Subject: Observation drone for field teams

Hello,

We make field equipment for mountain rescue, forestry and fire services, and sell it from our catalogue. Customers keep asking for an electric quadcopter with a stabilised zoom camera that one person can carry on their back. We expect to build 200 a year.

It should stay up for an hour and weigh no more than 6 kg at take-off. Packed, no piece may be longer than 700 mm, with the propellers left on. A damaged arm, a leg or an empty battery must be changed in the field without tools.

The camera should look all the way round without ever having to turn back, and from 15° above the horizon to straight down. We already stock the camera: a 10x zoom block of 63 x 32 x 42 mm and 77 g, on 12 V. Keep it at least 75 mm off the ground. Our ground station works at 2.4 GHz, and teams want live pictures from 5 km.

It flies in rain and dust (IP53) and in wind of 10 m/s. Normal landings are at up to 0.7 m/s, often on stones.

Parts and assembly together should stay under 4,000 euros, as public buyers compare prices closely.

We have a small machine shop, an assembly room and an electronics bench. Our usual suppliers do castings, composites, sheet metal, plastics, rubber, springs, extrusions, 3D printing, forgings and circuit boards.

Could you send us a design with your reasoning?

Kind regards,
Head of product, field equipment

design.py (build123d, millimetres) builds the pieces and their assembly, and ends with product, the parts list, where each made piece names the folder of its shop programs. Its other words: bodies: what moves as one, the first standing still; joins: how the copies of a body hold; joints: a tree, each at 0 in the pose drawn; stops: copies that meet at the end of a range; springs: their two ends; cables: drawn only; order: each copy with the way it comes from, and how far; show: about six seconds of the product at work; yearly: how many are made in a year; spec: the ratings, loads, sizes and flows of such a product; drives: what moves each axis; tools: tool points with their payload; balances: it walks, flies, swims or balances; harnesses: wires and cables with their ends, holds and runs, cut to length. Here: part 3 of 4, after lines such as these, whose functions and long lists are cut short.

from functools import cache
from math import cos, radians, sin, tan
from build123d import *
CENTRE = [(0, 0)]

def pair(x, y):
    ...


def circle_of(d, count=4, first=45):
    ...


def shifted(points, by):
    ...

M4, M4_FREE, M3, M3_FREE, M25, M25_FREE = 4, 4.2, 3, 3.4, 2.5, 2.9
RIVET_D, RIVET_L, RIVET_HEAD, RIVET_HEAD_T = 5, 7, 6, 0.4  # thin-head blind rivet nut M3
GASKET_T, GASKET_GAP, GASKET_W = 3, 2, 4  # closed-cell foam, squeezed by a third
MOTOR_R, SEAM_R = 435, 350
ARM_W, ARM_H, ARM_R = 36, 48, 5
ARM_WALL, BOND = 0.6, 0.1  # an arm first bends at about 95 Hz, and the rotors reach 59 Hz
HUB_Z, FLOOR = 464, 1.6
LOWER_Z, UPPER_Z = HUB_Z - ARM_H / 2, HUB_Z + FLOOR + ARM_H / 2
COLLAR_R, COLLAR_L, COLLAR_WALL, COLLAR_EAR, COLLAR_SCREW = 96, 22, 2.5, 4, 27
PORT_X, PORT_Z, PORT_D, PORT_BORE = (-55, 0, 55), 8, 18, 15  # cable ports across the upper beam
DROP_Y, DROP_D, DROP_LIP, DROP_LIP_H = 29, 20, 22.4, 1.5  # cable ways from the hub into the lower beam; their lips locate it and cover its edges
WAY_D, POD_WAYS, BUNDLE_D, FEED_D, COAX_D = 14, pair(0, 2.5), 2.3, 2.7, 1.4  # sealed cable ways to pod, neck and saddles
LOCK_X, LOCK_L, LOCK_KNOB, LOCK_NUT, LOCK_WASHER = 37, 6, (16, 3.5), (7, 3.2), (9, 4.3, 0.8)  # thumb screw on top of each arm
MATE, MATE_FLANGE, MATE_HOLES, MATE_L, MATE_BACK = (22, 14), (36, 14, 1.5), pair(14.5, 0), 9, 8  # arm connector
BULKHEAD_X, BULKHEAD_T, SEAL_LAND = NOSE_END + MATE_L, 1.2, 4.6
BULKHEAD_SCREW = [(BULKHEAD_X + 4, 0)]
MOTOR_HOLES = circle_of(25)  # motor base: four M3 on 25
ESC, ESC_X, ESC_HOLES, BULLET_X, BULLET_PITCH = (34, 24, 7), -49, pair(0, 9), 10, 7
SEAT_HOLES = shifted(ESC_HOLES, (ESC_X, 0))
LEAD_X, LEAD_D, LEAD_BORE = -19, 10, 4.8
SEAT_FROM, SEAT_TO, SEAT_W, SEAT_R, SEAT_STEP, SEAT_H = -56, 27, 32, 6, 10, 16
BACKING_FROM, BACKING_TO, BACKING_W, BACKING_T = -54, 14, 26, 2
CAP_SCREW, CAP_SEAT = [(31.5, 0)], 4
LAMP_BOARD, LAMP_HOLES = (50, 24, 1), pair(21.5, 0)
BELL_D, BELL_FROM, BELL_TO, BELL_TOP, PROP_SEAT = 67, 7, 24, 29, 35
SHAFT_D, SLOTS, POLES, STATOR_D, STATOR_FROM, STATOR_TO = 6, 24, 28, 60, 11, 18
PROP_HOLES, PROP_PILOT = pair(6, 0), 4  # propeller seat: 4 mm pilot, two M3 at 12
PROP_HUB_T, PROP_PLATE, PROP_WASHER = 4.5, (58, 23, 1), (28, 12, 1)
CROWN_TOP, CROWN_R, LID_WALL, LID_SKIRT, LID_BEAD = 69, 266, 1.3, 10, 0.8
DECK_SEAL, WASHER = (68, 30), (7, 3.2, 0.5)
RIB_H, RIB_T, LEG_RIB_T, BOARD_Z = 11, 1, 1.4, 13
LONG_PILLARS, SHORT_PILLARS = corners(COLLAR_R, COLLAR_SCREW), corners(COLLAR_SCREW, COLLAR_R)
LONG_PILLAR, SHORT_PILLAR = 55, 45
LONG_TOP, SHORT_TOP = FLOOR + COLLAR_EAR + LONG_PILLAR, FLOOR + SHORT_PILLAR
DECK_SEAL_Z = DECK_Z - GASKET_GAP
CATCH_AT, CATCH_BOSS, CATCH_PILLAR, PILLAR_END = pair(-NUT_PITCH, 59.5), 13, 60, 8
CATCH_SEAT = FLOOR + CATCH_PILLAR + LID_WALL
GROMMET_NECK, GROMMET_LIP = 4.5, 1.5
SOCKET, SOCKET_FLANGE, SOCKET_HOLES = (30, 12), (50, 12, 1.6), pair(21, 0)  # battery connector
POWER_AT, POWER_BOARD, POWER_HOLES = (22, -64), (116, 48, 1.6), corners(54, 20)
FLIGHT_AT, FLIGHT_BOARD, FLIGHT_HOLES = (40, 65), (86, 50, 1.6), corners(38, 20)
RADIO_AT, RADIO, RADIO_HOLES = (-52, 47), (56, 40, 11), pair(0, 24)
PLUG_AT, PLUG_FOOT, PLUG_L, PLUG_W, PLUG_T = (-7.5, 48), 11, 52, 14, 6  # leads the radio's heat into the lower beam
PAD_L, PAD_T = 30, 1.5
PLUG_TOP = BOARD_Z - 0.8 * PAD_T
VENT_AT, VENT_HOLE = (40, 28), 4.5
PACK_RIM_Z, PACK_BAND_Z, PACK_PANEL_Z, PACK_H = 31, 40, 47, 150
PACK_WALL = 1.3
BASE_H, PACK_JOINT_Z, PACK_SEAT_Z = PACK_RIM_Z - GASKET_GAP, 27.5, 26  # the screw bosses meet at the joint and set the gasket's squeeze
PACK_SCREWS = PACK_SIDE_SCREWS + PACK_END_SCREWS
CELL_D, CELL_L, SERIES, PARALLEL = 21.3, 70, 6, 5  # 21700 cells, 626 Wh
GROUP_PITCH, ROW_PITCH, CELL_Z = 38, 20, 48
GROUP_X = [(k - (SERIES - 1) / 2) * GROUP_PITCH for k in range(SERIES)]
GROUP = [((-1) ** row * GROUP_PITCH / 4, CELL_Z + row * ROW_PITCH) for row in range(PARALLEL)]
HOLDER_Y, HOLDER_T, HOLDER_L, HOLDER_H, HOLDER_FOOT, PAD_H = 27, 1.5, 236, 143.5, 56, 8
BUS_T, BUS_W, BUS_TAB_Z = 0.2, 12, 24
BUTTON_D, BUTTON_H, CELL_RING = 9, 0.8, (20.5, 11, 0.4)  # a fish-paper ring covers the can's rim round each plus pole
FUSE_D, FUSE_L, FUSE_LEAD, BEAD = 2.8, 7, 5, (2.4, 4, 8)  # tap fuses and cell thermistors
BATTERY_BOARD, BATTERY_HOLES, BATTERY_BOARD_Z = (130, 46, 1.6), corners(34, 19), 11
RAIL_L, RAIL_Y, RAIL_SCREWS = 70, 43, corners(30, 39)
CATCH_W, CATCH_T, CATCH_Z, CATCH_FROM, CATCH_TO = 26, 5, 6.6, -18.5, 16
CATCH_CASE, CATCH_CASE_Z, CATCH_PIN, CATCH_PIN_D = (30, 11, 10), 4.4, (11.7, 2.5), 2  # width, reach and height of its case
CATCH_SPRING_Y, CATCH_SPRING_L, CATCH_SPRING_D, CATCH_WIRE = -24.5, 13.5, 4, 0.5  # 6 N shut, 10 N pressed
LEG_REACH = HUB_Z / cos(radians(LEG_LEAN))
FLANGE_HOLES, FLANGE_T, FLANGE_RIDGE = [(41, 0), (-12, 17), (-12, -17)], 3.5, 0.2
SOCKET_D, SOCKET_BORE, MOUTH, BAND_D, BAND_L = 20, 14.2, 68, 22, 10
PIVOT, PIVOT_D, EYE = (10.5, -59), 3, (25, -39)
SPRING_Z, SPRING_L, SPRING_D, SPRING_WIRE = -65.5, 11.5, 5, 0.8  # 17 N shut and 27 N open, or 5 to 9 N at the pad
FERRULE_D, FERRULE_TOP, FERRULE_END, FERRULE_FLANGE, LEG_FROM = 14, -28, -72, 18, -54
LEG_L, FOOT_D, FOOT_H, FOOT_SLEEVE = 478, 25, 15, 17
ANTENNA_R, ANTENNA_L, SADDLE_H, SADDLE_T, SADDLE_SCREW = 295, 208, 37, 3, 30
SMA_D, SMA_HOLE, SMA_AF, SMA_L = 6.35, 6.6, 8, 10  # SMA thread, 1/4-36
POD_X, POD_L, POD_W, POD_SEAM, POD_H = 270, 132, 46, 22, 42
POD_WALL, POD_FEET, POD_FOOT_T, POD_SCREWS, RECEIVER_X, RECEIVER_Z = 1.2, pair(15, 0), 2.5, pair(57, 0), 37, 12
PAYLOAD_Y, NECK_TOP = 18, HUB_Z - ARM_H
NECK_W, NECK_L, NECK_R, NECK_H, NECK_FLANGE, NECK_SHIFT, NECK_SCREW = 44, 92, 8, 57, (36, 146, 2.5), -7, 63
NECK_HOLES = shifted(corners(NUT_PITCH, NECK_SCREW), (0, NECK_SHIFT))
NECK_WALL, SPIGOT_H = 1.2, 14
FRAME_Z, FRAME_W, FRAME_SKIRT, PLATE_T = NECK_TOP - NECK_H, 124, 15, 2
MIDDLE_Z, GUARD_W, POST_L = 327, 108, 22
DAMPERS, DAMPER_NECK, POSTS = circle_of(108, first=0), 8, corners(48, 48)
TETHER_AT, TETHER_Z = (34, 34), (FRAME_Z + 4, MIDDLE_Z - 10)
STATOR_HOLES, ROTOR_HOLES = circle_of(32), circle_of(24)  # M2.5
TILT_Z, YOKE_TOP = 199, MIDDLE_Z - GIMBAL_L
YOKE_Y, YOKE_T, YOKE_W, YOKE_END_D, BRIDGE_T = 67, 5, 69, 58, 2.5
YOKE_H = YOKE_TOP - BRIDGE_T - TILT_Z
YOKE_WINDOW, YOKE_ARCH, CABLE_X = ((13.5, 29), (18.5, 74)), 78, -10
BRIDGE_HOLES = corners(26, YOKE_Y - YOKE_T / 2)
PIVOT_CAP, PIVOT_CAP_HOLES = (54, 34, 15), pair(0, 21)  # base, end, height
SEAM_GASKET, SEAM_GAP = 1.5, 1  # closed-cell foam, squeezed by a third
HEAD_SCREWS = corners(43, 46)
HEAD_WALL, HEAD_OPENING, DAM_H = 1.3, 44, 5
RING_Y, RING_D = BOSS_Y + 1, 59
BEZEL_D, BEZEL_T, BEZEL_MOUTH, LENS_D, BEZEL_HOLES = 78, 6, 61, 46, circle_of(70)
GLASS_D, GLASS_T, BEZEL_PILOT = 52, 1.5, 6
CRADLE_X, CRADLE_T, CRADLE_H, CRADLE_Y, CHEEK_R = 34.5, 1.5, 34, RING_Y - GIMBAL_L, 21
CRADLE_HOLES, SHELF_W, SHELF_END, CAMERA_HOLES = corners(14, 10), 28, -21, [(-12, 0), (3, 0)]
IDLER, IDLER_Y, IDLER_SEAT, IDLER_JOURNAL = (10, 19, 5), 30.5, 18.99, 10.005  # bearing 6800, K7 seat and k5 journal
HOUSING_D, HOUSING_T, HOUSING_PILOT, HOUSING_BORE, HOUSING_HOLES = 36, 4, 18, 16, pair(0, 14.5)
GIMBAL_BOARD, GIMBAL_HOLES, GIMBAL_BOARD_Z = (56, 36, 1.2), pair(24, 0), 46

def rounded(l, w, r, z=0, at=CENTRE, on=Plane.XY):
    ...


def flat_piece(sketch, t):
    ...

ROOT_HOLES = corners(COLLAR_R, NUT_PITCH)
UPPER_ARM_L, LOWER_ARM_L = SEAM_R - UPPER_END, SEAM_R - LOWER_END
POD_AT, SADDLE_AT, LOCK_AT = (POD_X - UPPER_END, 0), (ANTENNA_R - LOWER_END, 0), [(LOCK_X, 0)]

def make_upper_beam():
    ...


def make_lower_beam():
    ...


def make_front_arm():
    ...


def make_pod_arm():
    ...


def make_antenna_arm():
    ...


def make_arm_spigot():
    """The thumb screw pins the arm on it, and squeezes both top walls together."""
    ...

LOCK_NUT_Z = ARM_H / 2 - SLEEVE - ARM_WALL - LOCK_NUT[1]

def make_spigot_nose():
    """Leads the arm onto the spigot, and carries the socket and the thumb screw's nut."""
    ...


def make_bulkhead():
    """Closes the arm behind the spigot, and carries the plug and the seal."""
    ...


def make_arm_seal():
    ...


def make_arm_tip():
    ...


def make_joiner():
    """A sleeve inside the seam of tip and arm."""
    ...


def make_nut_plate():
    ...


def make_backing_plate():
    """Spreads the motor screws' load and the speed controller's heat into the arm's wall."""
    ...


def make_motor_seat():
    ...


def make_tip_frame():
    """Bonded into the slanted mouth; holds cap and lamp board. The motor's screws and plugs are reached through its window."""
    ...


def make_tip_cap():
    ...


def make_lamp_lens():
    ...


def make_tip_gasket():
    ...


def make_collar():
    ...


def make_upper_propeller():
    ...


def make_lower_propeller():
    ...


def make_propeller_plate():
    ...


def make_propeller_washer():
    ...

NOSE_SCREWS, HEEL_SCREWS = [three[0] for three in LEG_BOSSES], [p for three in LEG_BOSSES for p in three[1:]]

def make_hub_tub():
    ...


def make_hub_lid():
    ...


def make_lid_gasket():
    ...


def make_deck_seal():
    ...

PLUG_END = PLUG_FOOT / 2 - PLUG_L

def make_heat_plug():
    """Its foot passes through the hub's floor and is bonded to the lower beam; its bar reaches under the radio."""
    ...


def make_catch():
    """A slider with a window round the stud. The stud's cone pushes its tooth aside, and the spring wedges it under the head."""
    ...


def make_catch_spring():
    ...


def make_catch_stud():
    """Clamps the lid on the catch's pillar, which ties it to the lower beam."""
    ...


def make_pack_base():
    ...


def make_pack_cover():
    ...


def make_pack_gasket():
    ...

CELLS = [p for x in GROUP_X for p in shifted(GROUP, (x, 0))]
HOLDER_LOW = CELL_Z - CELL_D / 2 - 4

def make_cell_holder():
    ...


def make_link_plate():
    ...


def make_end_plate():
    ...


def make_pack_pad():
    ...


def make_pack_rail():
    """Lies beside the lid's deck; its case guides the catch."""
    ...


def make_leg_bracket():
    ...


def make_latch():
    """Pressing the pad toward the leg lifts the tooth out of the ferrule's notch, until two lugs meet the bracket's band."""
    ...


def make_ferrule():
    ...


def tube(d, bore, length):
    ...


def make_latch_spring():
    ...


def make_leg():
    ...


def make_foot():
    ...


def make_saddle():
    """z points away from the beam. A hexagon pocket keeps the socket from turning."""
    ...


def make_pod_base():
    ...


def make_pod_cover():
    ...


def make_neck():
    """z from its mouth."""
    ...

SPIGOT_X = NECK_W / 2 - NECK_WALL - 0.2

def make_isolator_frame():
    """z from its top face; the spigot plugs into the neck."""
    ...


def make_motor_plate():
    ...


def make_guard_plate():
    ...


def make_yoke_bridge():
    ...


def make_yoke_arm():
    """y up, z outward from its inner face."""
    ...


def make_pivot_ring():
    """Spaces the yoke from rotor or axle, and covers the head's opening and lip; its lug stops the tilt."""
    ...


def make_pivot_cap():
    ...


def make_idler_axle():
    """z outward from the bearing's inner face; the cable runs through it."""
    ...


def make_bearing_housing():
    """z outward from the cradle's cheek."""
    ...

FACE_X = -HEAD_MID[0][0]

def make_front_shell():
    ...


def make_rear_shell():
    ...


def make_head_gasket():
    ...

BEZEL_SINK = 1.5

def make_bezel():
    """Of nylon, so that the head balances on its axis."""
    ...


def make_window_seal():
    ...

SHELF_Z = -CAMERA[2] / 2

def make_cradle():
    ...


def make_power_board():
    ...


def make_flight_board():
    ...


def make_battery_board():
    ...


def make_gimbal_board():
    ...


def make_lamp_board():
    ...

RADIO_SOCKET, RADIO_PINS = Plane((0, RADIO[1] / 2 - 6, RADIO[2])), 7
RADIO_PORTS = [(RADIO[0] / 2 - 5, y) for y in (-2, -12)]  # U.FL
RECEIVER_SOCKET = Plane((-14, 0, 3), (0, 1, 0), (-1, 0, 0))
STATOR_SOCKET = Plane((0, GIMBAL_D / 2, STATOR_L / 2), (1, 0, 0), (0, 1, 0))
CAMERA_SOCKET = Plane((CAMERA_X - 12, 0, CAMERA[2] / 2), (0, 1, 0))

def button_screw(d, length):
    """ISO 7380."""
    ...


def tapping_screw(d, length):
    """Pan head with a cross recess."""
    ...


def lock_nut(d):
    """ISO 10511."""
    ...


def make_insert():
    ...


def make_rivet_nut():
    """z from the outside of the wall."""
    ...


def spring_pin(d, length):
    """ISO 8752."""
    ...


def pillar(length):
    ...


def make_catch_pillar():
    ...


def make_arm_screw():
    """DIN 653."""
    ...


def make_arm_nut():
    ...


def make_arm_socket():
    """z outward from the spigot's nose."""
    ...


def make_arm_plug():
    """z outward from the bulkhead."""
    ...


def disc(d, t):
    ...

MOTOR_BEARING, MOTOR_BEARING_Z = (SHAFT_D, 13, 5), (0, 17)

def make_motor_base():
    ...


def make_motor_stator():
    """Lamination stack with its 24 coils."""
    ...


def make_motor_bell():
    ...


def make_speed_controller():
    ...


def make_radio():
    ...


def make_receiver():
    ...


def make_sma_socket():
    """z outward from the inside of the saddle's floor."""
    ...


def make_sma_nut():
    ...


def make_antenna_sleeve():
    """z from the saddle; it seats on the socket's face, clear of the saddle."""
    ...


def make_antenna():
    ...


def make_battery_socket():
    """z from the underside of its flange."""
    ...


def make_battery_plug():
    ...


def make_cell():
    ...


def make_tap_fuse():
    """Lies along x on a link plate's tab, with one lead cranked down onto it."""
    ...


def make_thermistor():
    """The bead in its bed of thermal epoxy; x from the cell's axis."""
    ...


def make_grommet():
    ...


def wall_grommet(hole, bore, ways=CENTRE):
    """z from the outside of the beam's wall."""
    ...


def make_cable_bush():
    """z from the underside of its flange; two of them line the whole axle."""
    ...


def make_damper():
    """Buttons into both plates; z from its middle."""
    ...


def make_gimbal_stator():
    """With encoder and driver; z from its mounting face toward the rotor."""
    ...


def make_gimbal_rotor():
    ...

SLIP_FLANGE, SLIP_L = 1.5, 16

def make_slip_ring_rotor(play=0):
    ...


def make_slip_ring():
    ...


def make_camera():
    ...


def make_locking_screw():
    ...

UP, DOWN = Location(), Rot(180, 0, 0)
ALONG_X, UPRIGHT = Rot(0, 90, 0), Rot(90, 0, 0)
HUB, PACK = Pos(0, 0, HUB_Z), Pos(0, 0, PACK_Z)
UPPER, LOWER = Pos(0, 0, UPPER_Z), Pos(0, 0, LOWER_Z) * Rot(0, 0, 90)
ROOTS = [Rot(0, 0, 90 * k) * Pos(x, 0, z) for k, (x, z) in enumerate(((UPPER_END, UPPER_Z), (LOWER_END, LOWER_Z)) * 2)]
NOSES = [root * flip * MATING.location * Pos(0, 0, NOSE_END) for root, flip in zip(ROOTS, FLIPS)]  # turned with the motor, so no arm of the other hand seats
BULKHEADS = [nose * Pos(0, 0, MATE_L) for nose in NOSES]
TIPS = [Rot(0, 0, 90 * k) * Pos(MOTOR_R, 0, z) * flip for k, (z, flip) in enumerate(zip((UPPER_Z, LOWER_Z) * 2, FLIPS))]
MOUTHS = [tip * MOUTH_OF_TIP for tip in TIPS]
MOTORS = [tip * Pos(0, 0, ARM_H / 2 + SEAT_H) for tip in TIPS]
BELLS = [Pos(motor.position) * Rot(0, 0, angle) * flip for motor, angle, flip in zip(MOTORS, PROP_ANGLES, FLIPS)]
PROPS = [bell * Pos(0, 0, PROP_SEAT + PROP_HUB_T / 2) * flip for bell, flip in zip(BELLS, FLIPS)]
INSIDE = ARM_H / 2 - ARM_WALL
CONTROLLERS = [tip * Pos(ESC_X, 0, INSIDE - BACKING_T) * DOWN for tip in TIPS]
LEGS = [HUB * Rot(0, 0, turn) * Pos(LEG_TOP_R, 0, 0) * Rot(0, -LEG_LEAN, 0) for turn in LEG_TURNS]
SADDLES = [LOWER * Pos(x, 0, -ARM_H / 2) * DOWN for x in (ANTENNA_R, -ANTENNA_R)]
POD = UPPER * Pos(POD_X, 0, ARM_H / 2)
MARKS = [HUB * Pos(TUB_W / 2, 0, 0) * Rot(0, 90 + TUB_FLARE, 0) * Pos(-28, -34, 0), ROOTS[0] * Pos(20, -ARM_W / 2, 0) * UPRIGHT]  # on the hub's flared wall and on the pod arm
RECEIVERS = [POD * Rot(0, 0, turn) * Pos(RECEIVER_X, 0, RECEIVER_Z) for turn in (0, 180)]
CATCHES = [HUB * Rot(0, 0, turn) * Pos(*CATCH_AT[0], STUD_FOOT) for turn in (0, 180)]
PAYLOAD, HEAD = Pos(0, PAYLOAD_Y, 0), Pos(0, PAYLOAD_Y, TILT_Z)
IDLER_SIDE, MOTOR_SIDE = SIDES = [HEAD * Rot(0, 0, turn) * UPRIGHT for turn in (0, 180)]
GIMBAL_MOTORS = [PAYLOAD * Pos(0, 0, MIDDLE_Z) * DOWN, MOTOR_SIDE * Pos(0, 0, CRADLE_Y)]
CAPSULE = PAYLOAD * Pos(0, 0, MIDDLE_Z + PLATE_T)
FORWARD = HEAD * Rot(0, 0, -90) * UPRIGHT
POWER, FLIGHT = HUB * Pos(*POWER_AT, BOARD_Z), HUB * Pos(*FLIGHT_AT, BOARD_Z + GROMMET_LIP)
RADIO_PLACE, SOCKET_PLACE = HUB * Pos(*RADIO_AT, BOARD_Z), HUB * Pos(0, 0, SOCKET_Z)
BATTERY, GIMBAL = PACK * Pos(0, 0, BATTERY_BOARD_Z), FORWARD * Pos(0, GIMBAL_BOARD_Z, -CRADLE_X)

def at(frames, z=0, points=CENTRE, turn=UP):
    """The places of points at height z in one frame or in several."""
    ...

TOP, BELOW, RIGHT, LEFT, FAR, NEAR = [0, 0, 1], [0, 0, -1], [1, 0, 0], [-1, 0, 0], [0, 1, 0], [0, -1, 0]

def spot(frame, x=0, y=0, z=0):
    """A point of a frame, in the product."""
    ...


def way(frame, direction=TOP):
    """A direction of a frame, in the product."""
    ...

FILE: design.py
def copies(piece, places):
    return [place * piece for place in places]


RIVET_PLACES = at(HUB, 0, CATCH_AT) + at(PAYLOAD, NECK_TOP, NECK_HOLES, DOWN) + at(POD, 0, POD_FEET) + at(SADDLES, 0, pair(SADDLE_SCREW, 0))
LID_SEATS = at(HUB, LONG_TOP + LID_WALL, LONG_PILLARS) + at(HUB, SHORT_TOP + LID_WALL, SHORT_PILLARS)
CELL_PLACES = [PACK * Pos(x, 0, z) * Rot(90 if k // PARALLEL % 2 else -90, 0, 0) for k, (x, z) in enumerate(CELLS)]
LINK_PLACES = [PACK * Pos(x + GROUP_PITCH / 2, -CELL_L / 2 if k % 2 else CELL_L / 2 + BUS_T, 0) * UPRIGHT for k, x in enumerate(GROUP_X[:-1])]
TAP_SIDES = ((1, 1), (-1, 1), (1, -1), (-1, 1), (1, -1))  # each link plate's side of the pack, and the way along x that its fuse points
FUSE_PLACES = [PACK * Plane((x + GROUP_PITCH / 4 + along * FUSE_LEAD, side * CELL_L / 2, BUS_TAB_Z + 3), (along, 0, 0), (0, -side, 0)).location
               for x, (side, along) in zip(GROUP_X[1:], TAP_SIDES)]
SENSED_CELLS = (3 * PARALLEL, 3 * PARALLEL + 1)  # in the middle of the top row and of the bottom row
BEAD_PLACES = [Pos(CELL_PLACES[k - 1].position) for k in SENSED_CELLS]

if __name__ == "__main__":
    short_tapper, long_tapper, board_tapper = tapping_screw(2.2, 6.5), tapping_screw(2.2, 9.5), tapping_screw(2.9, 9.5)
    assembly = Compound(children=[
        HUB * make_hub_tub(),  # Hub tub-1
        HUB * make_hub_lid(),  # Hub lid-1
        HUB * make_lid_gasket(),  # Lid gasket-1
        HUB * Pos(0, 0, DECK_SEAL_Z) * make_deck_seal(),  # Deck seal-1
        UPPER * make_upper_beam(),  # Upper beam-1
        LOWER * make_lower_beam(),  # Lower beam-1
        *copies(make_collar(), at(HUB, FLOOR, pair(COLLAR_R, 0)) + at(LOWER, ARM_H / 2, pair(COLLAR_R, 0), DOWN)),  # Collar
        *copies(wall_grommet(PORT_D, PORT_BORE), [UPPER * Pos(x, side * ARM_W / 2, PORT_Z) * Rot(-90 * side, 0, 0) for side in (1, -1) for x in PORT_X]),  # Port grommet
        POD * wall_grommet(WAY_D, BUNDLE_D, POD_WAYS),  # Pod grommet-1
        PAYLOAD * Pos(0, 0, NECK_TOP) * DOWN * wall_grommet(WAY_D, FEED_D),  # Neck grommet-1
        *copies(wall_grommet(WAY_D, COAX_D), SADDLES),  # Aerial grommet
        *copies(make_nut_plate(), at(UPPER, -INSIDE, pair(COLLAR_R, 0))),  # Nut plate
        *copies(make_rivet_nut(), RIVET_PLACES),  # Rivet nut
        *copies(pillar(LONG_PILLAR), at(HUB, FLOOR + COLLAR_EAR, LONG_PILLARS)),  # Long pillar
        *copies(pillar(SHORT_PILLAR), at(HUB, FLOOR, SHORT_PILLARS)),  # Short pillar
        *copies(button_screw(M3, 12), at(HUB, 0, LONG_PILLARS, DOWN) + at(HUB, -COLLAR_EAR, SHORT_PILLARS, DOWN)),  # Collar screw

        *copies(button_screw(M3, 6), at(HUB, 0, ROOT_HOLES, DOWN)),  # Beam screw
        *copies(tube(*WASHER), LID_SEATS + at(HUB, CATCH_SEAT, CATCH_AT) + at(PACK, PACK_WALL, RAIL_SCREWS)),  # Sealing washer
        *copies(button_screw(M3, 6), at(LID_SEATS, WASHER[2])),  # Lid screw
        *copies(make_insert(), at(HUB, RIB_H, HEEL_SCREWS) + at(PAYLOAD, FRAME_Z + SPIGOT_H / 2, [(-SPIGOT_X, 0)], Rot(0, -90, 0))),  # Insert
        HUB * Pos(*PLUG_AT) * make_heat_plug(),  # Heat plug-1
        HUB * Pos(*PLUG_AT, PLUG_TOP) * Pos(PLUG_END + PAD_L / 2, 0) * flat_piece(rounded(PAD_L, PLUG_W, 0), PAD_T),  # Thermal pad-1
        *copies(disc(12, 0.3), at(HUB, FLOOR, [VENT_AT]) + at(FORWARD, FACE_X + HEAD_WALL)),  # Vent
        *copies(disc(14, 0.3), MARKS),  # Arm mark

        POWER * make_power_board(),  # Power board-1
        FLIGHT * make_flight_board(),  # Flight board-1
        RADIO_PLACE * make_radio(),  # Radio-1
        *copies(make_grommet(), at(FLIGHT, -GROMMET_LIP, FLIGHT_HOLES) + at(SOCKET_PLACE, -GROMMET_LIP, SOCKET_HOLES)),  # Grommet
        *copies(board_tapper, at(POWER, POWER_BOARD[2], POWER_HOLES) + at(RADIO_PLACE, 2, RADIO_HOLES)),  # Board screw
        *copies(tapping_screw(2.9, 13), at(FLIGHT, FLIGHT_BOARD[2] + GROMMET_LIP, FLIGHT_HOLES)),  # Grommet screw
        SOCKET_PLACE * make_battery_socket(),  # Battery socket-1
        *copies(tapping_screw(2.9, 13), at(SOCKET_PLACE, SOCKET_FLANGE[2] + GROMMET_LIP, SOCKET_HOLES)),  # Socket screw
        *copies(make_catch_pillar(), at(HUB, FLOOR, CATCH_AT)),  # Catch pillar
        *copies(make_catch_stud(), CATCHES),  # Catch stud

        *copies(make_arm_spigot(), ROOTS),  # Arm spigot
        *copies(make_spigot_nose(), ROOTS),  # Spigot nose
        *copies(make_arm_nut(), at(ROOTS, LOCK_NUT_Z, LOCK_AT)),  # Arm nut
        *copies(make_arm_socket(), NOSES),  # Arm socket
        *copies(short_tapper, at(NOSES, MATE_FLANGE[2], MATE_HOLES)),  # Arm socket screw
        *copies(tube(*LOCK_WASHER), at(ROOTS, ARM_H / 2, LOCK_AT)),  # Arm washer
        *copies(make_arm_screw(), at(ROOTS, ARM_H / 2 + LOCK_WASHER[2], LOCK_AT)),  # Arm screw
        ROOTS[0] * make_pod_arm(),  # Pod arm-1
        ROOTS[2] * make_front_arm(),  # Front arm-1
        *copies(make_antenna_arm(), ROOTS[1::2]),  # Antenna arm
        *copies(make_bulkhead(), ROOTS),  # Bulkhead
        *copies(short_tapper, at(ROOTS, ARM_H / 2, BULKHEAD_SCREW)),  # Bulkhead screw
        *copies(make_arm_seal(), at(NOSES, GASKET_GAP - GASKET_T)),  # Arm seal
        *copies(make_arm_plug(), BULKHEADS),  # Arm plug
        *copies(short_tapper, at(BULKHEADS, -MATE_FLANGE[2], MATE_HOLES, DOWN)),  # Arm plug screw

        *copies(make_arm_tip(), TIPS),  # Arm tip
        *copies(make_joiner(), at(TIPS, 0, [(SEAM_R - MOTOR_R, 0)])),  # Joiner
        *copies(make_speed_controller(), CONTROLLERS),  # Speed controller
        *copies(make_backing_plate(), at(TIPS, INSIDE - BACKING_T)),  # Backing plate
        *copies(wall_grommet(LEAD_D, LEAD_BORE), at(TIPS, ARM_H / 2, [(LEAD_X, 0)])),  # Lead grommet
        *copies(make_motor_seat(), at(TIPS, ARM_H / 2)),  # Motor seat
        *copies(button_screw(M3, 16), at(TIPS, ARM_H / 2 + SEAT_STEP, SEAT_HOLES)),  # Seat screw
        *copies(button_screw(M3, 25), at(TIPS, INSIDE - BACKING_T, MOTOR_HOLES, DOWN)),  # Motor screw
        *copies(make_motor_base(), MOTORS),  # Motor base
        *copies(make_motor_stator(), MOTORS),  # Motor stator
        *copies(tube(MOTOR_BEARING[1], SHAFT_D + 0.04, MOTOR_BEARING[2]), [m * Pos(0, 0, z) for m in MOTORS for z in MOTOR_BEARING_Z]),  # Motor bearing
        *copies(make_motor_bell(), BELLS),  # Motor bell
        *copies(make_lower_propeller(), PROPS[::2]),  # Lower propeller
        *copies(make_upper_propeller(), PROPS[1::2]),  # Upper propeller
        *copies(make_propeller_plate(), at(BELLS, PROP_SEAT + PROP_HUB_T)),  # Propeller plate
        *copies(make_propeller_washer(), at(BELLS, PROP_SEAT + PROP_HUB_T + PROP_PLATE[2])),  # Propeller washer
        *copies(button_screw(M3, 12), at(BELLS, PROP_SEAT + PROP_HUB_T + PROP_PLATE[2] + PROP_WASHER[2], PROP_HOLES)),  # Propeller screw
        *copies(make_tip_frame(), MOUTHS),  # Tip frame
        *copies(make_tip_gasket(), at(MOUTHS, GASKET_GAP - GASKET_T)),  # Tip gasket
        *copies(make_tip_cap(), MOUTHS[::2]),  # Tip cap
        *copies(make_lamp_board(), MOUTHS[1::2]),  # Lamp board
        *copies(make_lamp_lens(), MOUTHS[1::2]),  # Lamp lens
        *copies(long_tapper, at(MOUTHS, CAP_SEAT, CAP_SCREW)),  # Tip screw
        *copies(short_tapper, at(MOUTHS[1::2], LAMP_BOARD[2], LAMP_HOLES)),  # Lamp screw

        *copies(make_saddle(), SADDLES),  # Saddle
        *copies(button_screw(M3, 10), at(SADDLES, SADDLE_T, pair(SADDLE_SCREW, 0))),  # Saddle screw
        *copies(make_sma_socket(), at(SADDLES, SADDLE_H - FLOOR)),  # SMA socket
        *copies(make_sma_nut(), at(SADDLES, SADDLE_H)),  # SMA nut
        *copies(make_antenna_sleeve(), at(SADDLES, SADDLE_H)),  # Antenna sleeve
        *copies(make_antenna(), at(SADDLES, SADDLE_H)),  # Antenna
        POD * make_pod_base(),  # Pod base-1
        POD * make_pod_cover(),  # Pod cover-1
        *copies(make_receiver(), RECEIVERS),  # Satellite receiver
        *copies(button_screw(M3, 10), at(POD, POD_FOOT_T, POD_FEET)),  # Pod screw
        *copies(long_tapper, at(POD, POD_SEAM + 3, POD_SCREWS)),  # Pod cover screw

        *copies(make_leg_bracket(), LEGS),  # Leg bracket
        *copies(button_screw(M3, 14), at(HUB, -FLANGE_T - 0.03, HEEL_SCREWS, DOWN)),  # Heel screw
        *copies(button_screw(M3, 20), at(HUB, RIB_H, NOSE_SCREWS)),  # Nose screw
        *copies(lock_nut(M3), at(HUB, -FLANGE_T - FLANGE_RIDGE, NOSE_SCREWS, DOWN)),  # Nose nut
        *copies(make_latch(), LEGS),  # Latch
        *copies(spring_pin(PIVOT_D, BAND_D + 4), at(LEGS, PIVOT[1], [(PIVOT[0], BAND_D / 2 + 2)], UPRIGHT)),  # Latch pin
        *copies(make_latch_spring(), at(LEGS, SPRING_Z, [(BAND_D / 2, 0)], ALONG_X)),  # Latch spring
        *copies(make_ferrule(), LEGS),  # Ferrule
        *copies(make_leg(), at(LEGS, LEG_FROM - LEG_L)),  # Leg
        *copies(make_foot(), at(LEGS, -LEG_REACH)),  # Foot

        PACK * make_pack_base(),  # Pack base-1
        PACK * make_pack_cover(),  # Pack cover-1
        PACK * Pos(0, 0, BASE_H) * make_pack_gasket(),  # Pack gasket-1
        *copies(long_tapper, at(PACK, PACK_SEAT_Z, PACK_SCREWS, DOWN)),  # Pack screw
        *copies(make_pack_rail(), [PACK, PACK * Rot(0, 0, 180)]),  # Pack rail
        *copies(board_tapper, at(PACK, PACK_WALL + WASHER[2], RAIL_SCREWS)),  # Rail screw
        *copies(make_catch(), CATCHES),  # Catch
        *copies(make_catch_spring(), at(CATCHES, CATCH_Z + CATCH_T / 2, [(0, CATCH_SPRING_Y + CATCH_SPRING_L)], UPRIGHT)),  # Catch spring
        *copies(spring_pin(CATCH_PIN_D, CATCH_CASE[2]), at(CATCHES, CATCH_CASE_Z, [CATCH_PIN])),  # Catch pin
        *copies(make_cell_holder(), at(PACK, 0, shifted(pair(0, HOLDER_Y), (0, HOLDER_T / 2)), UPRIGHT)),  # Cell holder
        *copies(make_cell(), CELL_PLACES),  # Cell
        *copies(tube(*CELL_RING), at(CELL_PLACES, CELL_L / 2 - BUTTON_H)),  # Insulating ring
        *copies(make_thermistor(), BEAD_PLACES),  # Thermistor
        *copies(make_tap_fuse(), FUSE_PLACES),  # Tap fuse
        *copies(make_link_plate(), LINK_PLACES),  # Link plate
        *copies(make_end_plate(), at(PACK, 0, [(GROUP_X[0], -CELL_L / 2), (GROUP_X[-1], -CELL_L / 2)], UPRIGHT)),  # End plate
        *copies(make_pack_pad(), at(PACK, PACK_H - PACK_WALL - PAD_H, pair(HOLDER_FOOT, 0))),  # Pack pad
        BATTERY * make_battery_board(),  # Battery board-1
        PACK * make_battery_plug(),  # Battery plug-1
        *copies(short_tapper, at(BATTERY, BATTERY_BOARD[2], BATTERY_HOLES)),  # Battery board screw

        PAYLOAD * Pos(0, 0, FRAME_Z) * make_neck(),  # Neck-1
        *copies(button_screw(M3, 10), at(PAYLOAD, NECK_TOP - NECK_FLANGE[2], NECK_HOLES, DOWN)),  # Neck screw
        PAYLOAD * Pos(NECK_W / 2, 0, FRAME_Z + SPIGOT_H / 2) * ALONG_X * make_locking_screw(),  # Locking screw-1
        PAYLOAD * Pos(0, 0, FRAME_Z) * make_isolator_frame(),  # Isolator frame-1
        *copies(make_damper(), at(PAYLOAD, (FRAME_Z + MIDDLE_Z) / 2, DAMPERS)),  # Damper
        *copies(tube(4, 1, 4), at(PAYLOAD, TETHER_Z[0], [TETHER_AT], DOWN) + at(PAYLOAD, TETHER_Z[1], [TETHER_AT])),  # Tether stop
        PAYLOAD * Pos(0, 0, MIDDLE_Z) * make_motor_plate(),  # Motor plate-1
        PAYLOAD * Pos(0, 0, MIDDLE_Z - POST_L - PLATE_T) * make_guard_plate(),  # Guard plate-1
        *copies(pillar(POST_L), at(PAYLOAD, MIDDLE_Z - POST_L, POSTS)),  # Post
        *copies(button_screw(M3, 6), at(PAYLOAD, MIDDLE_Z + PLATE_T, POSTS) + at(PAYLOAD, MIDDLE_Z - POST_L - PLATE_T, POSTS, DOWN)),  # Post screw
        *copies(make_gimbal_stator(), GIMBAL_MOTORS),  # Gimbal stator
        *copies(make_gimbal_rotor(), GIMBAL_MOTORS),  # Gimbal rotor
        CAPSULE * make_slip_ring(),  # Slip ring-1
        CAPSULE * make_slip_ring_rotor(),  # Slip ring rotor-1
        *copies(button_screw(M25, 8), at(PAYLOAD, MIDDLE_Z + PLATE_T + SLIP_FLANGE, STATOR_HOLES) + at(PAYLOAD, YOKE_TOP - BRIDGE_T, ROTOR_HOLES, DOWN)),  # Pan screw

        PAYLOAD * Pos(0, 0, YOKE_TOP - BRIDGE_T) * make_yoke_bridge(),  # Yoke bridge-1
        *copies(button_screw(M25, 8), at(PAYLOAD, YOKE_TOP, BRIDGE_HOLES)),  # Bridge screw
        *copies(make_yoke_arm(), at(SIDES, YOKE_Y - YOKE_T)),  # Yoke arm
        *copies(make_pivot_ring(), at(SIDES, YOKE_Y - YOKE_T)),  # Pivot ring
        *copies(button_screw(M25, 16), at(SIDES, YOKE_Y, ROTOR_HOLES)),  # Pivot screw
        *copies(make_pivot_cap(), at(SIDES, YOKE_Y)),  # Pivot cap
        *copies(long_tapper, at(SIDES, YOKE_Y + 2, PIVOT_CAP_HOLES)),  # Pivot cap screw
        IDLER_SIDE * Pos(0, 0, IDLER_Y) * make_idler_axle(),  # Idler axle-1
        *copies(make_cable_bush(), at(IDLER_SIDE, RING_Y) + at(IDLER_SIDE, IDLER_Y - 1, turn=DOWN)),  # Cable bush
        IDLER_SIDE * Pos(0, 0, IDLER_Y) * tube(12.9, IDLER[0], IDLER[2]),  # Idler inner ring-1
        IDLER_SIDE * Pos(0, 0, IDLER_Y) * tube(IDLER[1], 13.3, IDLER[2]),  # Idler outer ring-1
        IDLER_SIDE * Pos(0, 0, CRADLE_Y) * make_bearing_housing(),  # Bearing housing-1
        *copies(button_screw(M25, 10), at(IDLER_SIDE, CRADLE_Y + HOUSING_T, HOUSING_HOLES)),  # Housing screw
        *copies(lock_nut(M25), at(IDLER_SIDE, CRADLE_Y - CRADLE_T, HOUSING_HOLES, DOWN)),  # Housing nut
        *copies(button_screw(M25, 6), at(MOTOR_SIDE, CRADLE_Y - CRADLE_T, STATOR_HOLES, DOWN)),  # Tilt screw

        HEAD * make_cradle(),  # Cradle-1
        HEAD * make_camera(),  # Camera-1
        *copies(button_screw(M25, 6), at(HEAD, SHELF_Z - CRADLE_T, CAMERA_HOLES, DOWN)),  # Camera screw
        GIMBAL * make_gimbal_board(),  # Gimbal board-1
        *copies(short_tapper, at(FORWARD, CRADLE_T - CRADLE_X, CRADLE_HOLES)),  # Cradle screw
        *copies(short_tapper, at(GIMBAL, GIMBAL_BOARD[2], GIMBAL_HOLES)),  # Gimbal board screw
        HEAD * make_rear_shell(),  # Rear shell-1
        HEAD * make_front_shell(),  # Front shell-1
        *copies(make_head_gasket(), at([FORWARD, FORWARD * Rot(0, 0, 180)], -SEAM_GAP / 2)),  # Head gasket
        *copies(long_tapper, at(FORWARD, -3, HEAD_SCREWS, DOWN)),  # Shell screw
        FORWARD * Pos(0, 0, -FACE_X) * make_window_seal(),  # Window seal-1
        FORWARD * Pos(0, 0, SEAM_GAP - FACE_X) * disc(GLASS_D, GLASS_T),  # Window-1
        FORWARD * Pos(0, 0, -FACE_X) * make_bezel(),  # Bezel-1
        *copies(long_tapper, at(FORWARD, BEZEL_T - BEZEL_SINK - FACE_X, BEZEL_HOLES)),  # Bezel screw
    ])


# ---------------------------------------------------------------- sockets of the boards: place and nets

CAN, VIDEO = ["+12V", "GND", "CANH", "CANL"], ["VIDEO_P", "VIDEO_N"]
SERIAL = ["+12V", "GND", "TX", "RX"]
RADIO_LINK = ["+12VR", *SERIAL[1:], *VIDEO, "GND"]
LINK = ["+12VR", "+12V", "+5VA", "+5VB", "GND", "GND", "CUR", "VOLT", "SMBD", "SMBC", "GND", "+12V"]  # a contact bears 1 A, so the payload has two
FEED = CAN + VIDEO + CAN[:2]  # the last pair feeds the pan motor
LAMP, SMBUS, TAPS = ["+5VB", "LAMP"], ["SMBC", "SMBD", "PRESENT"], [f"B{k}" for k in range(1, SERIES)]
BATTERY_INLET, ARM_OUTLETS = -43, {"J2": (24.5, 18), "J3": (-3.5, 18), "J4": (-17.5, 18), "J5": (10.5, 18)}
POWER_SOCKETS = {"J6": ((-10.75, -18.5), LINK), "J7": ((-28, -18.5), SMBUS)}
EMPTY = [None]
FLIGHT_SOCKETS = {  # each pin-out has a pin count of its own: throttles 2, lamps 3, receivers 6, radio 7, payload 8, power board 12
    **{f"J{k}": (place, [f"M{k}", "GND"]) for k, place in enumerate(((5, -20), (-29.5, -20), (-37.5, -11), (-22, -20)), 1)},
    "J5": ((-13.5, -20), LAMP + EMPTY), "J6": ((-5, -20), LAMP + EMPTY),
    **{f"J{6 + k}": ((x, -20), ["+5V", f"TX{k}", f"RX{k}", f"SCL{k}", f"SDA{k}", "GND"]) for k, x in ((1, 27.5), (2, 15))},
    "J9": ((-26, -11), FEED), "J10": ((-35, -2), RADIO_LINK), "J11": ((-7.75, -11), LINK)}
GIMBAL_SOCKETS = {"J1": ((15, -12), CAN + VIDEO), "J2": ((-12, -12), CAN), "J3": ((1, -12), SERIAL + VIDEO)}
BATTERY_SOCKETS = {"J4": ((46, 15), TAPS), "J5": ((-24, 12), ["TS1", "B0", "TS2", "VMID"])}
LAMP_SOCKETS = {"J1": ((5.5, -6), LAMP)}


# ---------------------------------------------------------------- wiring

def on_board(name, ref, **more):
    return {"board": name, "ref": ref, **more}


def on_unit(name, by, frame, point, out, row=FAR, **more):
    return {"on": name, "by": by, "at": spot(frame, *point), "out": way(frame, out), "row": way(frame, row), **more}


def in_socket(name, pins, frame, mouth, **more):
    return on_unit(name, f"JST GH {pins}", frame * mouth.location, (0, 0, 0), TOP, RIGHT, **more)


def colour(net, k):
    return "black" if net in ("GND", "B0") else "red" if net.startswith(("+", "ARM", "PACK", "B6")) else ("blue", "yellow", "green", "white", "orange")[k % 5]


def pin_to_pin(nets, size, amps, a="a", b="b"):
    """Supply and return carry amps; the signals next to nothing."""
    return [[net, f"{a}.{k}", f"{b}.{k}", f"{size} {colour(net, k)}", amps if colour(net, k) in ("red", "black") or net == "LAMP" else 0.01]
            for k, net in enumerate(nets, 1)]


def lead(name, after, a, b, via, wires=(), cover="twisted", **more):
    """A harness of one run, from end a to end b."""
    run = ["a", *via, "b"]
    return {"name": name, "after": after, "ends": {"a": a, "b": b}, "runs": [{"via": run, "cover": cover} if cover else run], "wires": list(wires), **more}


def in_port(x, side, d, angle=-90):
    """A bundle of diameter d, bedded in sealant at the rim of a grommet."""
    grommet, [(u, v)] = PORT_X.index(x) + (1 if side > 0 else 4), circle_of(PORT_BORE - d - 0.4, 1, angle)
    return {"port": {"by": "glue", "on": f"Port grommet-{grommet}", "at": spot(UPPER, x + u, side * ARM_W / 2, PORT_Z + v), "along": FAR}}


def in_drop(side, d, angle):
    """The same at the rim of a cable way in the hub's floor."""
    [(u, v)] = circle_of(DROP_D - d - 0.6, 1, angle)
    return {"port": {"by": "glue", "on": "Hub tub-1", "at": spot(HUB, u, side * DROP_Y + v), "along": BELOW}}


def in_grommet(name, frame):
    return {"grommet": {"by": name, "at": spot(frame, z=-ARM_WALL / 2), "along": TOP}}


CONTACTS = {"supply": (-6.5, 0, 5), "aerial": (-1, 0, 1), "throttle": (3, -3, 1), "lamp": (3, 3, 1), "satellite 1": (6, 0, 1), "satellite 2": (9, 0, 1)}  # place, pitch


def hub_side(k, contact):
    """The socket on a spigot comes with its leads."""
    x, y, pitch = CONTACTS[contact]
    return on_unit(f"Arm socket-{k}", "lead", NOSES[k - 1], (x, y, -MATE_BACK), BELOW, pitch=pitch)


def arm_side(k, contact):
    x, y, pitch = CONTACTS[contact]
    return on_unit(f"Arm plug-{k}", "solder", BULKHEADS[k - 1], (x, y, MATE_BACK), TOP, pitch=pitch)


def coiled(k, first, end=None):
    """Two turns against the arm's walls: slack that lets the plug come out of the arm's mouth."""
    start, end = 26, (end or (UPPER_ARM_L if k % 2 else LOWER_ARM_L)) - BULKHEAD_X
    return [spot(BULKHEADS[k - 1], 16 * x, 11 * y, start + (end - start) * n / 11) for n, (x, y) in enumerate(2 * circle_of(2, 6, first))]


SIGNAL, PORT_LEVEL, INLINE = "AWG28 PTFE", UPPER_Z + PORT_Z, spot(PAYLOAD, 0, -32, FRAME_Z + 22)
COAX = {"kind": "coax", "d": COAX_D, "from": "a", "to": "b", "amps": 0.1}
SUPPLY_HOLDS = [in_port(PORT_X[2], -1, 5.8), in_drop(-1, 5.8, 90), in_port(PORT_X[0], -1, 5.8), in_drop(-1, 5.8, -90)]
SUPPLY_WAYS = [[50, [50, -38, 509], "port", 125, [78, -4, 491], [130, 0, 483]],
               [75, [13, -38, 511], [6, -27, 492], "port", 200, [-8, 0, 438], [-10, 60, 436], [0, 120, 446]],
               [85, [-10, -44, 509], [-46, -34, 496], "port", 130, [-78, -3, 491], [-130, 0, 483]],
               [80, [24, -40, 511], [10, -35, 490], "port", 130, [0, -64, 442], [0, -120, 446]]]
THROTTLE_HOLDS = [in_port(PORT_X[2], 1, 1.6), in_drop(1, 1.6, 65), in_port(PORT_X[0], 1, 1.6), in_drop(1, 1.6, -15)]
THROTTLE_WAYS = [[36, [47, 36, 495], "port", 125, [80, 6, 489], [130, 4, 491]],
                 [42, [6, 40, 492], "port", 135, [2, 50, 441], [3, 120, 437]],
                 [88, [-8, 47, 500], [-48, 32, 494], "port", 125, [-80, 6, 494], [-130, -2, 493]],
                 [52, [13, 35, 494], "port", 200, [8, 0, 444], [8, -60, 434], [-3, -120, 437]]]
LAMP_WAYS = [[56, [16, 37, 496], "port", 135, [8, 60, 444], [-3, 120, 437]], [66, [20, 30, 496], "port", 200, [10, 0, 438], [6, -60, 428], [3, -120, 436]]]
COIL_L, AERIAL_L, SATELLITE_L, TAP_L = (255, 270), (130, 200), (125, 135), (90, 60, 55, 75, 50)

HARNESSES = [
    *[harness for k, (esc, motor) in enumerate(zip(CONTROLLERS, MOTORS), 1) for harness in (
        lead(f"Motor {k}", f"Speed controller-{k}", on_unit(f"Motor base-{k}", "lead", motor, (LEAD_X, 0, 0), BELOW, pitch=2.5),
             on_unit(f"Speed controller-{k}", "bullet", esc, (BULLET_X, 0, ESC[2]), TOP, pitch=BULLET_PITCH), [16, "grommet", 64, spot(motor, LEAD_X - 10, 0, -52)],
             [[f"{phase}{k}", f"a.{n}", f"b.{n}", "AWG18 silicone black", 8] for n, phase in enumerate("UVW", 1)], cover=None,
             holds=in_grommet(f"Lead grommet-{k}", motor * Pos(LEAD_X, 0, -SEAT_H))),
        lead(f"Arm supply {k}", f"@nose {k}", on_board("Power board-1", f"J{k + 1}", keyed="numbered sleeve"), hub_side(k, "supply"), SUPPLY_WAYS[k - 1],
             pin_to_pin(["GND", f"ARM{k}"], "AWG16 silicone", 6.5), holds=SUPPLY_HOLDS[k - 1]),
        lead(f"Throttle {k}", f"@nose {k}", on_board("Flight board-1", f"J{k}", keyed="numbered sleeve"), hub_side(k, "throttle"), THROTTLE_WAYS[k - 1],
             pin_to_pin(FLIGHT_SOCKETS[f"J{k}"][1], SIGNAL, 0.01), holds=THROTTLE_HOLDS[k - 1]),
        lead(f"Controller supply {k}", f"Arm plug-{k}", arm_side(k, "supply"),
             on_unit(f"Speed controller-{k}", "lead", esc, (-ESC[0] / 2, 0, ESC[2] - 1.5), LEFT, pitch=3.2), [COIL_L[1 - k % 2], *coiled(k, 210)],
             pin_to_pin(["GND", f"ARM{k}"], "AWG16 silicone", 6.5)),
        lead(f"Controller signal {k}", f"Arm plug-{k}", arm_side(k, "throttle"),
             on_unit(f"Speed controller-{k}", "lead", esc, (-ESC[0] / 2, 8, ESC[2] / 2), LEFT, pitch=1), [COIL_L[1 - k % 2] + 10, *coiled(k, 120)],
             pin_to_pin(FLIGHT_SOCKETS[f"J{k}"][1], SIGNAL, 0.01)))],

    *[harness for k, side in ((1, 1), (2, -1)) for harness in (
        lead(f"Lamp {k}", f"@nose {2 * k}", on_board("Flight board-1", f"J{k + 4}", keyed="numbered sleeve"), hub_side(2 * k, "lamp"),
             LAMP_WAYS[k - 1], pin_to_pin(LAMP, SIGNAL, 0.12), holds=in_drop(1, 1.6, 35 * side - 10)),
        lead(f"Arm lamp {k}", f"Arm plug-{2 * k}", arm_side(2 * k, "lamp"), on_board(f"Lamp board-{k}", "J1"),  # plugged in before the board is screwed down
             [320, [3 * side, side * 270, 443], [-10 * side, side * 350, 426], [10 * side, side * 375, 422], [-10 * side, side * 400, 424]], pin_to_pin(LAMP, SIGNAL, 0.12)),
        lead(f"Satellite {k}", "@nose 1", on_board("Flight board-1", f"J{k + 6}", keyed="numbered sleeve"), hub_side(1, f"satellite {k}"),
             [36, [58 + 6 * side, 36, 498], "port", SATELLITE_L[k - 1], [85, 4 + 4 * side, 499 - side]], pin_to_pin(FLIGHT_SOCKETS[f"J{k + 6}"][1], SIGNAL, 0.06),
             holds=in_port(PORT_X[2], 1, BUNDLE_D, 90 - 70 * side)),
        lead(f"Pod {k}", "Arm plug-1", arm_side(1, f"satellite {k}"), in_socket(f"Satellite receiver-{k}", 6, RECEIVERS[k - 1], RECEIVER_SOCKET, keyed="numbered sleeve"),
             [90, [POD_X - 20, 3 * side, 494], "grommet", 32], pin_to_pin(FLIGHT_SOCKETS[f"J{k + 6}"][1], SIGNAL, 0.06),
             holds=in_grommet("Pod grommet-1", POD * Pos(*POD_WAYS[k - 1]))),
        lead(f"Aerial {k}", f"@nose {2 * k}", on_unit("Radio-1", "U.FL", RADIO_PLACE, (*RADIO_PORTS[k - 1], RADIO[2] + 1), TOP, exit=RIGHT), hub_side(2 * k, "aerial"),
             [43, [-10, 34 + 5 * side, 483], "port", AERIAL_L[k - 1], [-6, 29 + 40 * side, 444], [0, side * 130, 441]],
             cover=None, cables=[COAX], holds=in_drop(1, COAX_D, 160 - 25 * side)),
        lead(f"Arm aerial {k}", f"Arm plug-{2 * k}", arm_side(2 * k, "aerial"), on_unit(f"SMA socket-{k}", "lead", SADDLES[k - 1], (0, 0, SADDLE_H - FLOOR - 8), BELOW),
             [215, *coiled(2 * k, 300, SADDLE_AT[0] - 25), "grommet", 28], cover=None, cables=[COAX], holds=in_grommet(f"Aerial grommet-{k}", SADDLES[k - 1])))],
    lead("Radio", "@flight board", on_board("Flight board-1", "J10"), in_socket("Radio-1", RADIO_PINS, RADIO_PLACE, RADIO_SOCKET),
         [88, [-6, 71, 504], [-34, 68, 506]], pin_to_pin(RADIO_LINK, SIGNAL, 0.45)),
    lead("Link", "@flight board", on_board("Power board-1", "J6"), on_board("Flight board-1", "J11"),
         [120, [0, -70, 499], [-7, -45, 496], [-2, -18, PORT_LEVEL], "port", 60, [20, 46, 502]], pin_to_pin(LINK, SIGNAL, 0.8), cover="braid", holds=in_port(0, 1, 3.9)),
    lead("Battery", "@battery socket", on_board("Power board-1", "J1"), on_unit("Battery socket-1", "lead", SOCKET_PLACE, (-4, -SOCKET[1] / 2, -18), NEAR, RIGHT, pitch=6),
         [155, [-88, -60, 498], [-55, -48, 516], [-15, -32, 521]], pin_to_pin(["GND", "PACK"], "AWG10 silicone", 26), cover=None),
    lead("Battery data", "@battery socket", on_board("Power board-1", "J7"), on_unit("Battery socket-1", "lead", SOCKET_PLACE, (10, -SOCKET[1] / 2, -18), NEAR, RIGHT, pitch=1),
         [135, [-20, -85, 504], [-15, -62, 516], [10, -35, 521]], pin_to_pin(SMBUS, SIGNAL, 0.01)),
    lead("Payload feed", "@flight board", on_board("Flight board-1", "J9"),
         {"by": "PicoBlade 8", "at": INLINE, "out": TOP, "row": FAR, "mates": "Pan stage.feed"},
         [118, [5, 45, 500], [0, 30, 476], "grommet", 95, spot(PAYLOAD, 0, -8, FRAME_Z + 17), spot(PAYLOAD, 0, -24, NECK_TOP - 12)],  # the loop lets the plug come out of the neck
         pin_to_pin(FEED, SIGNAL, 0.8), holds=in_grommet("Neck grommet-1", PAYLOAD * Pos(0, 0, NECK_TOP) * DOWN)),
    {"name": "Pan stage", "after": "@isolator frame",
     "ends": {"feed": {"by": "PicoBlade 8", "at": INLINE, "out": BELOW, "row": FAR, "mates": "Payload feed.b"},
              "ring": on_unit("Slip ring-1", "lead", CAPSULE, (0, 0, SLIP_FLANGE + 2), TOP, pitch=0.9),
              "motor": in_socket("Gimbal stator-1", 4, GIMBAL_MOTORS[0], STATOR_SOCKET)},
     "runs": [{"via": ["feed", 64, "ring"], "cover": "braid"},
              {"via": ["feed", 76, spot(PAYLOAD, 6, -34, 351), spot(PAYLOAD, 10, -34, MIDDLE_Z), "motor"], "cover": "braid"}],
     "wires": [*pin_to_pin(CAN[:2], SIGNAL, 0.8, "feed", "ring"), *pin_to_pin(CAN + VIDEO, "AWG30 PTFE", 0, "feed", "ring")[2:],
               *[[net, f"feed.{len(CAN + VIDEO) + k}", f"motor.{k}", f"{SIGNAL} {colour(net, k)}", 0.5] for k, net in enumerate(CAN[:2], 1)],
               *pin_to_pin(CAN, "AWG30 PTFE", 0, "feed", "motor")[2:]]},
    lead("Yoke", "@pan stage", on_unit("Slip ring rotor-1", "lead", CAPSULE, (0, 0, -SLIP_L - 2), BELOW, RIGHT, pitch=0.9),
         on_board("Gimbal board-1", "J1", fitted_in_place=True, keyed="numbered sleeve"),
         [50, spot(HEAD, 0, -6, YOKE_H - 3), "bridge", 98, spot(IDLER_SIDE, -5, 82, 58), spot(IDLER_SIDE, CABLE_X, 50, 62), spot(IDLER_SIDE, CABLE_X, 26, 64), "arm",
          114, spot(IDLER_SIDE, 0, 0, 54), spot(IDLER_SIDE, 0, 0, 29), spot(IDLER_SIDE, -4, 14, 20), spot(IDLER_SIDE, 6, 32, 17)],
         pin_to_pin(CAN + VIDEO, "AWG30 silicone", 0.8), cover="braid",
         holds={"bridge": {"tie": "Yoke bridge-1", "at": spot(HEAD, 0, -38, YOKE_H - 1.5), "along": NEAR},
                "arm": {"tie": "Yoke arm-1", "at": spot(IDLER_SIDE, CABLE_X + 4, 16, YOKE_Y - 2.8), "along": BELOW}}),
    lead("Tilt motor", "Gimbal board-1", on_board("Gimbal board-1", "J2"), in_socket("Gimbal stator-2", 4, GIMBAL_MOTORS[1], STATOR_SOCKET),
         [47, spot(HEAD, 8, 22, 37)], pin_to_pin(CAN, SIGNAL, 0.5)),
    lead("Camera", "Camera-1", on_board("Gimbal board-1", "J3", keyed="numbered sleeve"), in_socket("Camera-1", 6, HEAD, CAMERA_SOCKET),
         [45, spot(HEAD, 3, 0, 36)], pin_to_pin(SERIAL + VIDEO, SIGNAL, 0.25)),
    *[lead(name, "@battery board", on_board("Battery board-1", f"J{k}"), on_unit(f"End plate-{k}", "solder", PACK, (x + GROUP_PITCH / 4, -CELL_L / 2, BUS_TAB_Z + 4), FAR, RIGHT),
           [length], pin_to_pin([net], "AWG10 silicone", 26), cover=None)
      for k, name, net, x, length in ((1, "Cell minus", "B0", GROUP_X[0], 76), (2, "Cell plus", "B6", GROUP_X[-1], 78))],
    {"name": "Cell taps", "after": "Tap fuse-5",
     "ends": {"a": on_board("Battery board-1", "J4"),
              **{net: on_unit(f"Tap fuse-{k}", "solder", fuse, (FUSE_L / 2 + FUSE_LEAD, 0, FUSE_D / 2), RIGHT) for k, (net, fuse) in enumerate(zip(TAPS, FUSE_PLACES), 1)}},
     "holds": {f"{net} dab": {"by": "glue", "on": f"Cell holder-{1 if side > 0 else 2}", "along": FAR, "at": spot(PACK, spot(fuse, 20)[0], side * HOLDER_Y, HOLDER_LOW - 0.9)}
               for net, fuse, (side, _) in zip(TAPS, FUSE_PLACES, TAP_SIDES)},
     "runs": [{"via": ["a", length, *[spot(PACK, x, y, BUS_TAB_Z + 4) for x, y in points], f"{net} dab", 16, net], "cover": "sleeve"}
              for net, length, points in zip(TAPS, TAP_L, ([(20, 8), (-10, 10)], [(25, -8)], [(15, 16)], [(80, -8)], [(68, 14)]))],
     "wires": [[net, f"a.{k}", f"{net}.1", f"{SIGNAL} {colour(net, k)}", 0.05] for k, net in enumerate(TAPS, 1)]},
    {"name": "Cell sensors", "after": "Thermistor-2",
     "ends": {"a": on_board("Battery board-1", "J5"),
              **{row: on_unit(f"Thermistor-{k}", "lead", bead, (-(CELL_D + BEAD[0]) / 2, 0, -BEAD[2] / 2), BELOW, pitch=1)
                 for k, (row, bead) in enumerate(zip(("top", "bottom"), BEAD_PLACES), 1)}},
     "runs": [{"via": ["a", 118, *[spot(PACK, GROUP_X[2] - x / 3, 4, z) for x, z in GROUP[:-1]], "top"], "cover": "twisted"},
              {"via": ["a", 58, spot(PACK, 0, 0, BUS_TAB_Z + 8), "bottom"], "cover": "twisted"}],
     "wires": [[net, f"a.{k}", end, f"{SIGNAL} {colour(net, k)}", 0.01]
               for k, (net, end) in enumerate(zip(BATTERY_SOCKETS["J5"][1], ("top.1", "top.2", "bottom.1", "bottom.2")), 1)]},
]

# ---------------------------------------------------------------- product

def named(piece, last, first=1):
    return [f"{piece}-{k}" for k in range(first, last + 1)]


def share(piece, k, each):
    """The copies that belong to the k-th of several like sub-assemblies."""
    return named(piece, k * each, (k - 1) * each + 1)


def made(material, finish, *names):
    return {name: {"folder": name.lower().replace(" ", "_"), "material": material, "finish": finish} for name in names}


def standard(size, *names, finish="stainless steel"):
    return {name: {"bought": size, "finish": finish} for name in names}


def unit(what, finish, material, grams, threads=()):
    return {"bought": what, "finish": finish, "material": material, "grams": grams, "threads": list(threads)}


def thread(d, points, z0, z1, male=False):
    pitch = {M4: 0.7, M3: 0.5, M25: 0.45, SMA_D: 0.706}[d]
    return [{"male": male, "d": d, "pitch": pitch, "from": [x, y, z0], "to": [x, y, z1]} for x, y in points]


def put(names, side=None, travel=40):
    step = {"put": [names] if isinstance(names, str) else names}
    return {**step, "from": side, "travel": travel} if side else step


def group(name, *steps):
    return {"group": name, "steps": list(steps)}


ALU, ALU_SHEET, LAMINATE, NYLON = "aluminium 6061-T6", "aluminium 5052-H32", "phenolic laminate", "PA6-GF30"
GREY, BLACK, ANODISED = "#9b9b9d plastic", "#1c1c20 plastic", "#1c1c20 anodised"
ROTOR_MOTOR = "brushless outrunner motor 6007, 24N28P, 220 rpm/V, 22 V 450 W"
GIMBAL_MOTOR = "hollow-shaft gimbal servo motor 40 x 28 with encoder and CAN driver, 12 V 6 W"
SLIP_RING, ANTENNA = "capsule slip ring 12.5 mm, 6 circuits 2 A", "dipole antenna 2.4 GHz 5 dBi, SMA"
PROPELLER = "balanced carbon propeller 23 x 7.6 inch, 4 mm pilot and two M3 at 12"
ARM_CONNECTOR = "polarised blind-mate connector, 2 x 30 A + 1 coaxial + 16 signal contacts"

PIECES = {
    **made(NYLON, BLACK, "Hub tub", "Collar", "Leg bracket"),
    **made("ASA", GREY, "Hub lid"),
    **made("PA12", "#9b9b9d paint", "Front shell", "Rear shell"),
    **made("PC-ABS V0", GREY, "Pack cover"),
    **made("PC-ABS V0", BLACK, "Pack base"),
    **made("ABS V0", BLACK, "Cell holder"),
    **made("resin", "#d6d2bd plastic", "Lamp lens"),
    **made("PA12", BLACK, "Tip frame", "Tip cap", "Latch", "Pack rail", "Pod base", "Neck", "Isolator frame", "Pivot ring", "Saddle", "Bezel", "Catch",
           "Spigot nose", "Bulkhead"),
    **made("PA12", GREY, "Pod cover", "Pivot cap"),
    **made(ALU, "#9b9b9d paint", "Upper beam", "Lower beam", "Pod arm", "Front arm", "Antenna arm", "Arm tip"),
    **made(LAMINATE, BLACK, "Motor plate", "Guard plate"),
    **made(ALU, ANODISED, "Motor seat", "Ferrule", "Heat plug", "Catch stud", "Propeller washer", "Joiner", "Arm spigot"),
    **made(ALU, "aluminium", "Nut plate", "Backing plate", "Propeller plate", "Idler axle", "Bearing housing"),
    **made(ALU, "#9b9b9d paint", "Yoke bridge", "Yoke arm"),
    **made("aluminium 7075-T6", ANODISED, "Leg"),
    **made(ALU_SHEET, "aluminium", "Cradle"),
    **made("copper", "copper", "Link plate", "End plate"),
    **made("stainless steel 304", "stainless steel", "Latch spring", "Catch spring"),
    **made("rubber EPDM", "black rubber", "Foot"),
    **made("foam", "black foam", "Lid gasket", "Deck seal", "Tip gasket", "Pack gasket", "Head gasket", "Window seal", "Pack pad", "Arm seal"),  # closed-cell EPDM
    **made("FR4", "green plastic", "Power board", "Flight board", "Battery board", "Gimbal board", "Lamp board"),

    **standard("ISO7380 M3x6", "Beam screw", "Lid screw", "Post screw"),
    **standard("ISO7380 M3x10", "Saddle screw", "Neck screw", "Pod screw"),
    **standard("ISO7380 M3x12", "Collar screw", "Propeller screw"),
    **standard("ISO7380 M3x14", "Heel screw"),
    **standard("ISO7380 M3x16", "Seat screw"),
    **standard("ISO7380 M3x20", "Nose screw"),
    **standard("ISO7380 M3x25", "Motor screw"),
    **standard("ISO7380 M2.5x6", "Tilt screw", "Camera screw"),
    **standard("ISO7380 M2.5x8", "Pan screw", "Bridge screw"),
    **standard("ISO7380 M2.5x10", "Housing screw"),
    **standard("ISO7380 M2.5x16", "Pivot screw"),
    **standard("TAPPING 2.2x6.5", "Arm socket screw", "Arm plug screw", "Bulkhead screw", "Lamp screw", "Battery board screw", "Cradle screw", "Gimbal board screw"),
    **standard("TAPPING 2.2x9.5", "Tip screw", "Bezel screw"),
    **standard("TAPPING 2.2x9.5", "Pod cover screw", "Pack screw", "Pivot cap screw", "Shell screw", finish="blackened steel"),
    **standard("TAPPING 2.9x9.5", "Board screw", "Rail screw"),
    **standard("TAPPING 2.9x13", "Grommet screw", "Socket screw"),
    **standard("ISO4032 M4", "Arm nut"),
    **standard("ISO10511 M3", "Nose nut"),
    **standard("ISO10511 M2.5", "Housing nut"),
    **standard("NYLON M3", "Sealing washer", finish="white plastic"),
    **standard("NYLON M4", "Arm washer", finish="white plastic"),
    **standard("BEARING 6800", "Idler inner ring", "Idler outer ring"),
    **standard("INSERT M3x6", "Insert", finish="brass"),

    "Motor base": unit(ROTOR_MOTOR, ANODISED, "aluminium", 20, thread(M3, MOTOR_HOLES, 0, 5)),
    "Motor stator": unit(ROTOR_MOTOR, "copper", "copper", 80),
    "Motor bearing": unit(ROTOR_MOTOR, "steel", "steel", 2.5),
    "Motor bell": unit(ROTOR_MOTOR, ANODISED, "aluminium", 55, thread(M3, PROP_HOLES, PROP_SEAT, PROP_SEAT - 8)),
    "Upper propeller": unit(f"{PROPELLER}, anticlockwise", BLACK, "carbon fibre", 40),
    "Lower propeller": unit(f"{PROPELLER}, clockwise", BLACK, "carbon fibre", 40),
    "Arm socket": unit(f"{ARM_CONNECTOR}, socket with leads", BLACK, "plastic", 5),
    "Arm plug": unit(f"{ARM_CONNECTOR}, plug with solder cups", BLACK, "plastic", 5),
    "Arm screw": unit("flat knurled thumb screw M4 x 6 to DIN 653, with a locking patch", "blackened steel", "stainless steel", 6, thread(M4, CENTRE, 0, -LOCK_L, male=True)),
    "Rivet nut": unit("thin-head blind rivet nut M3 for a 5 mm hole", "aluminium", "aluminium", 0.3, thread(M3, CENTRE, -2, -RIVET_L)),
    "Speed controller": unit("brushless speed controller 6S 40 A in a finned case", ANODISED, "aluminium", 14, thread(M3, ESC_HOLES, 0, 5)),
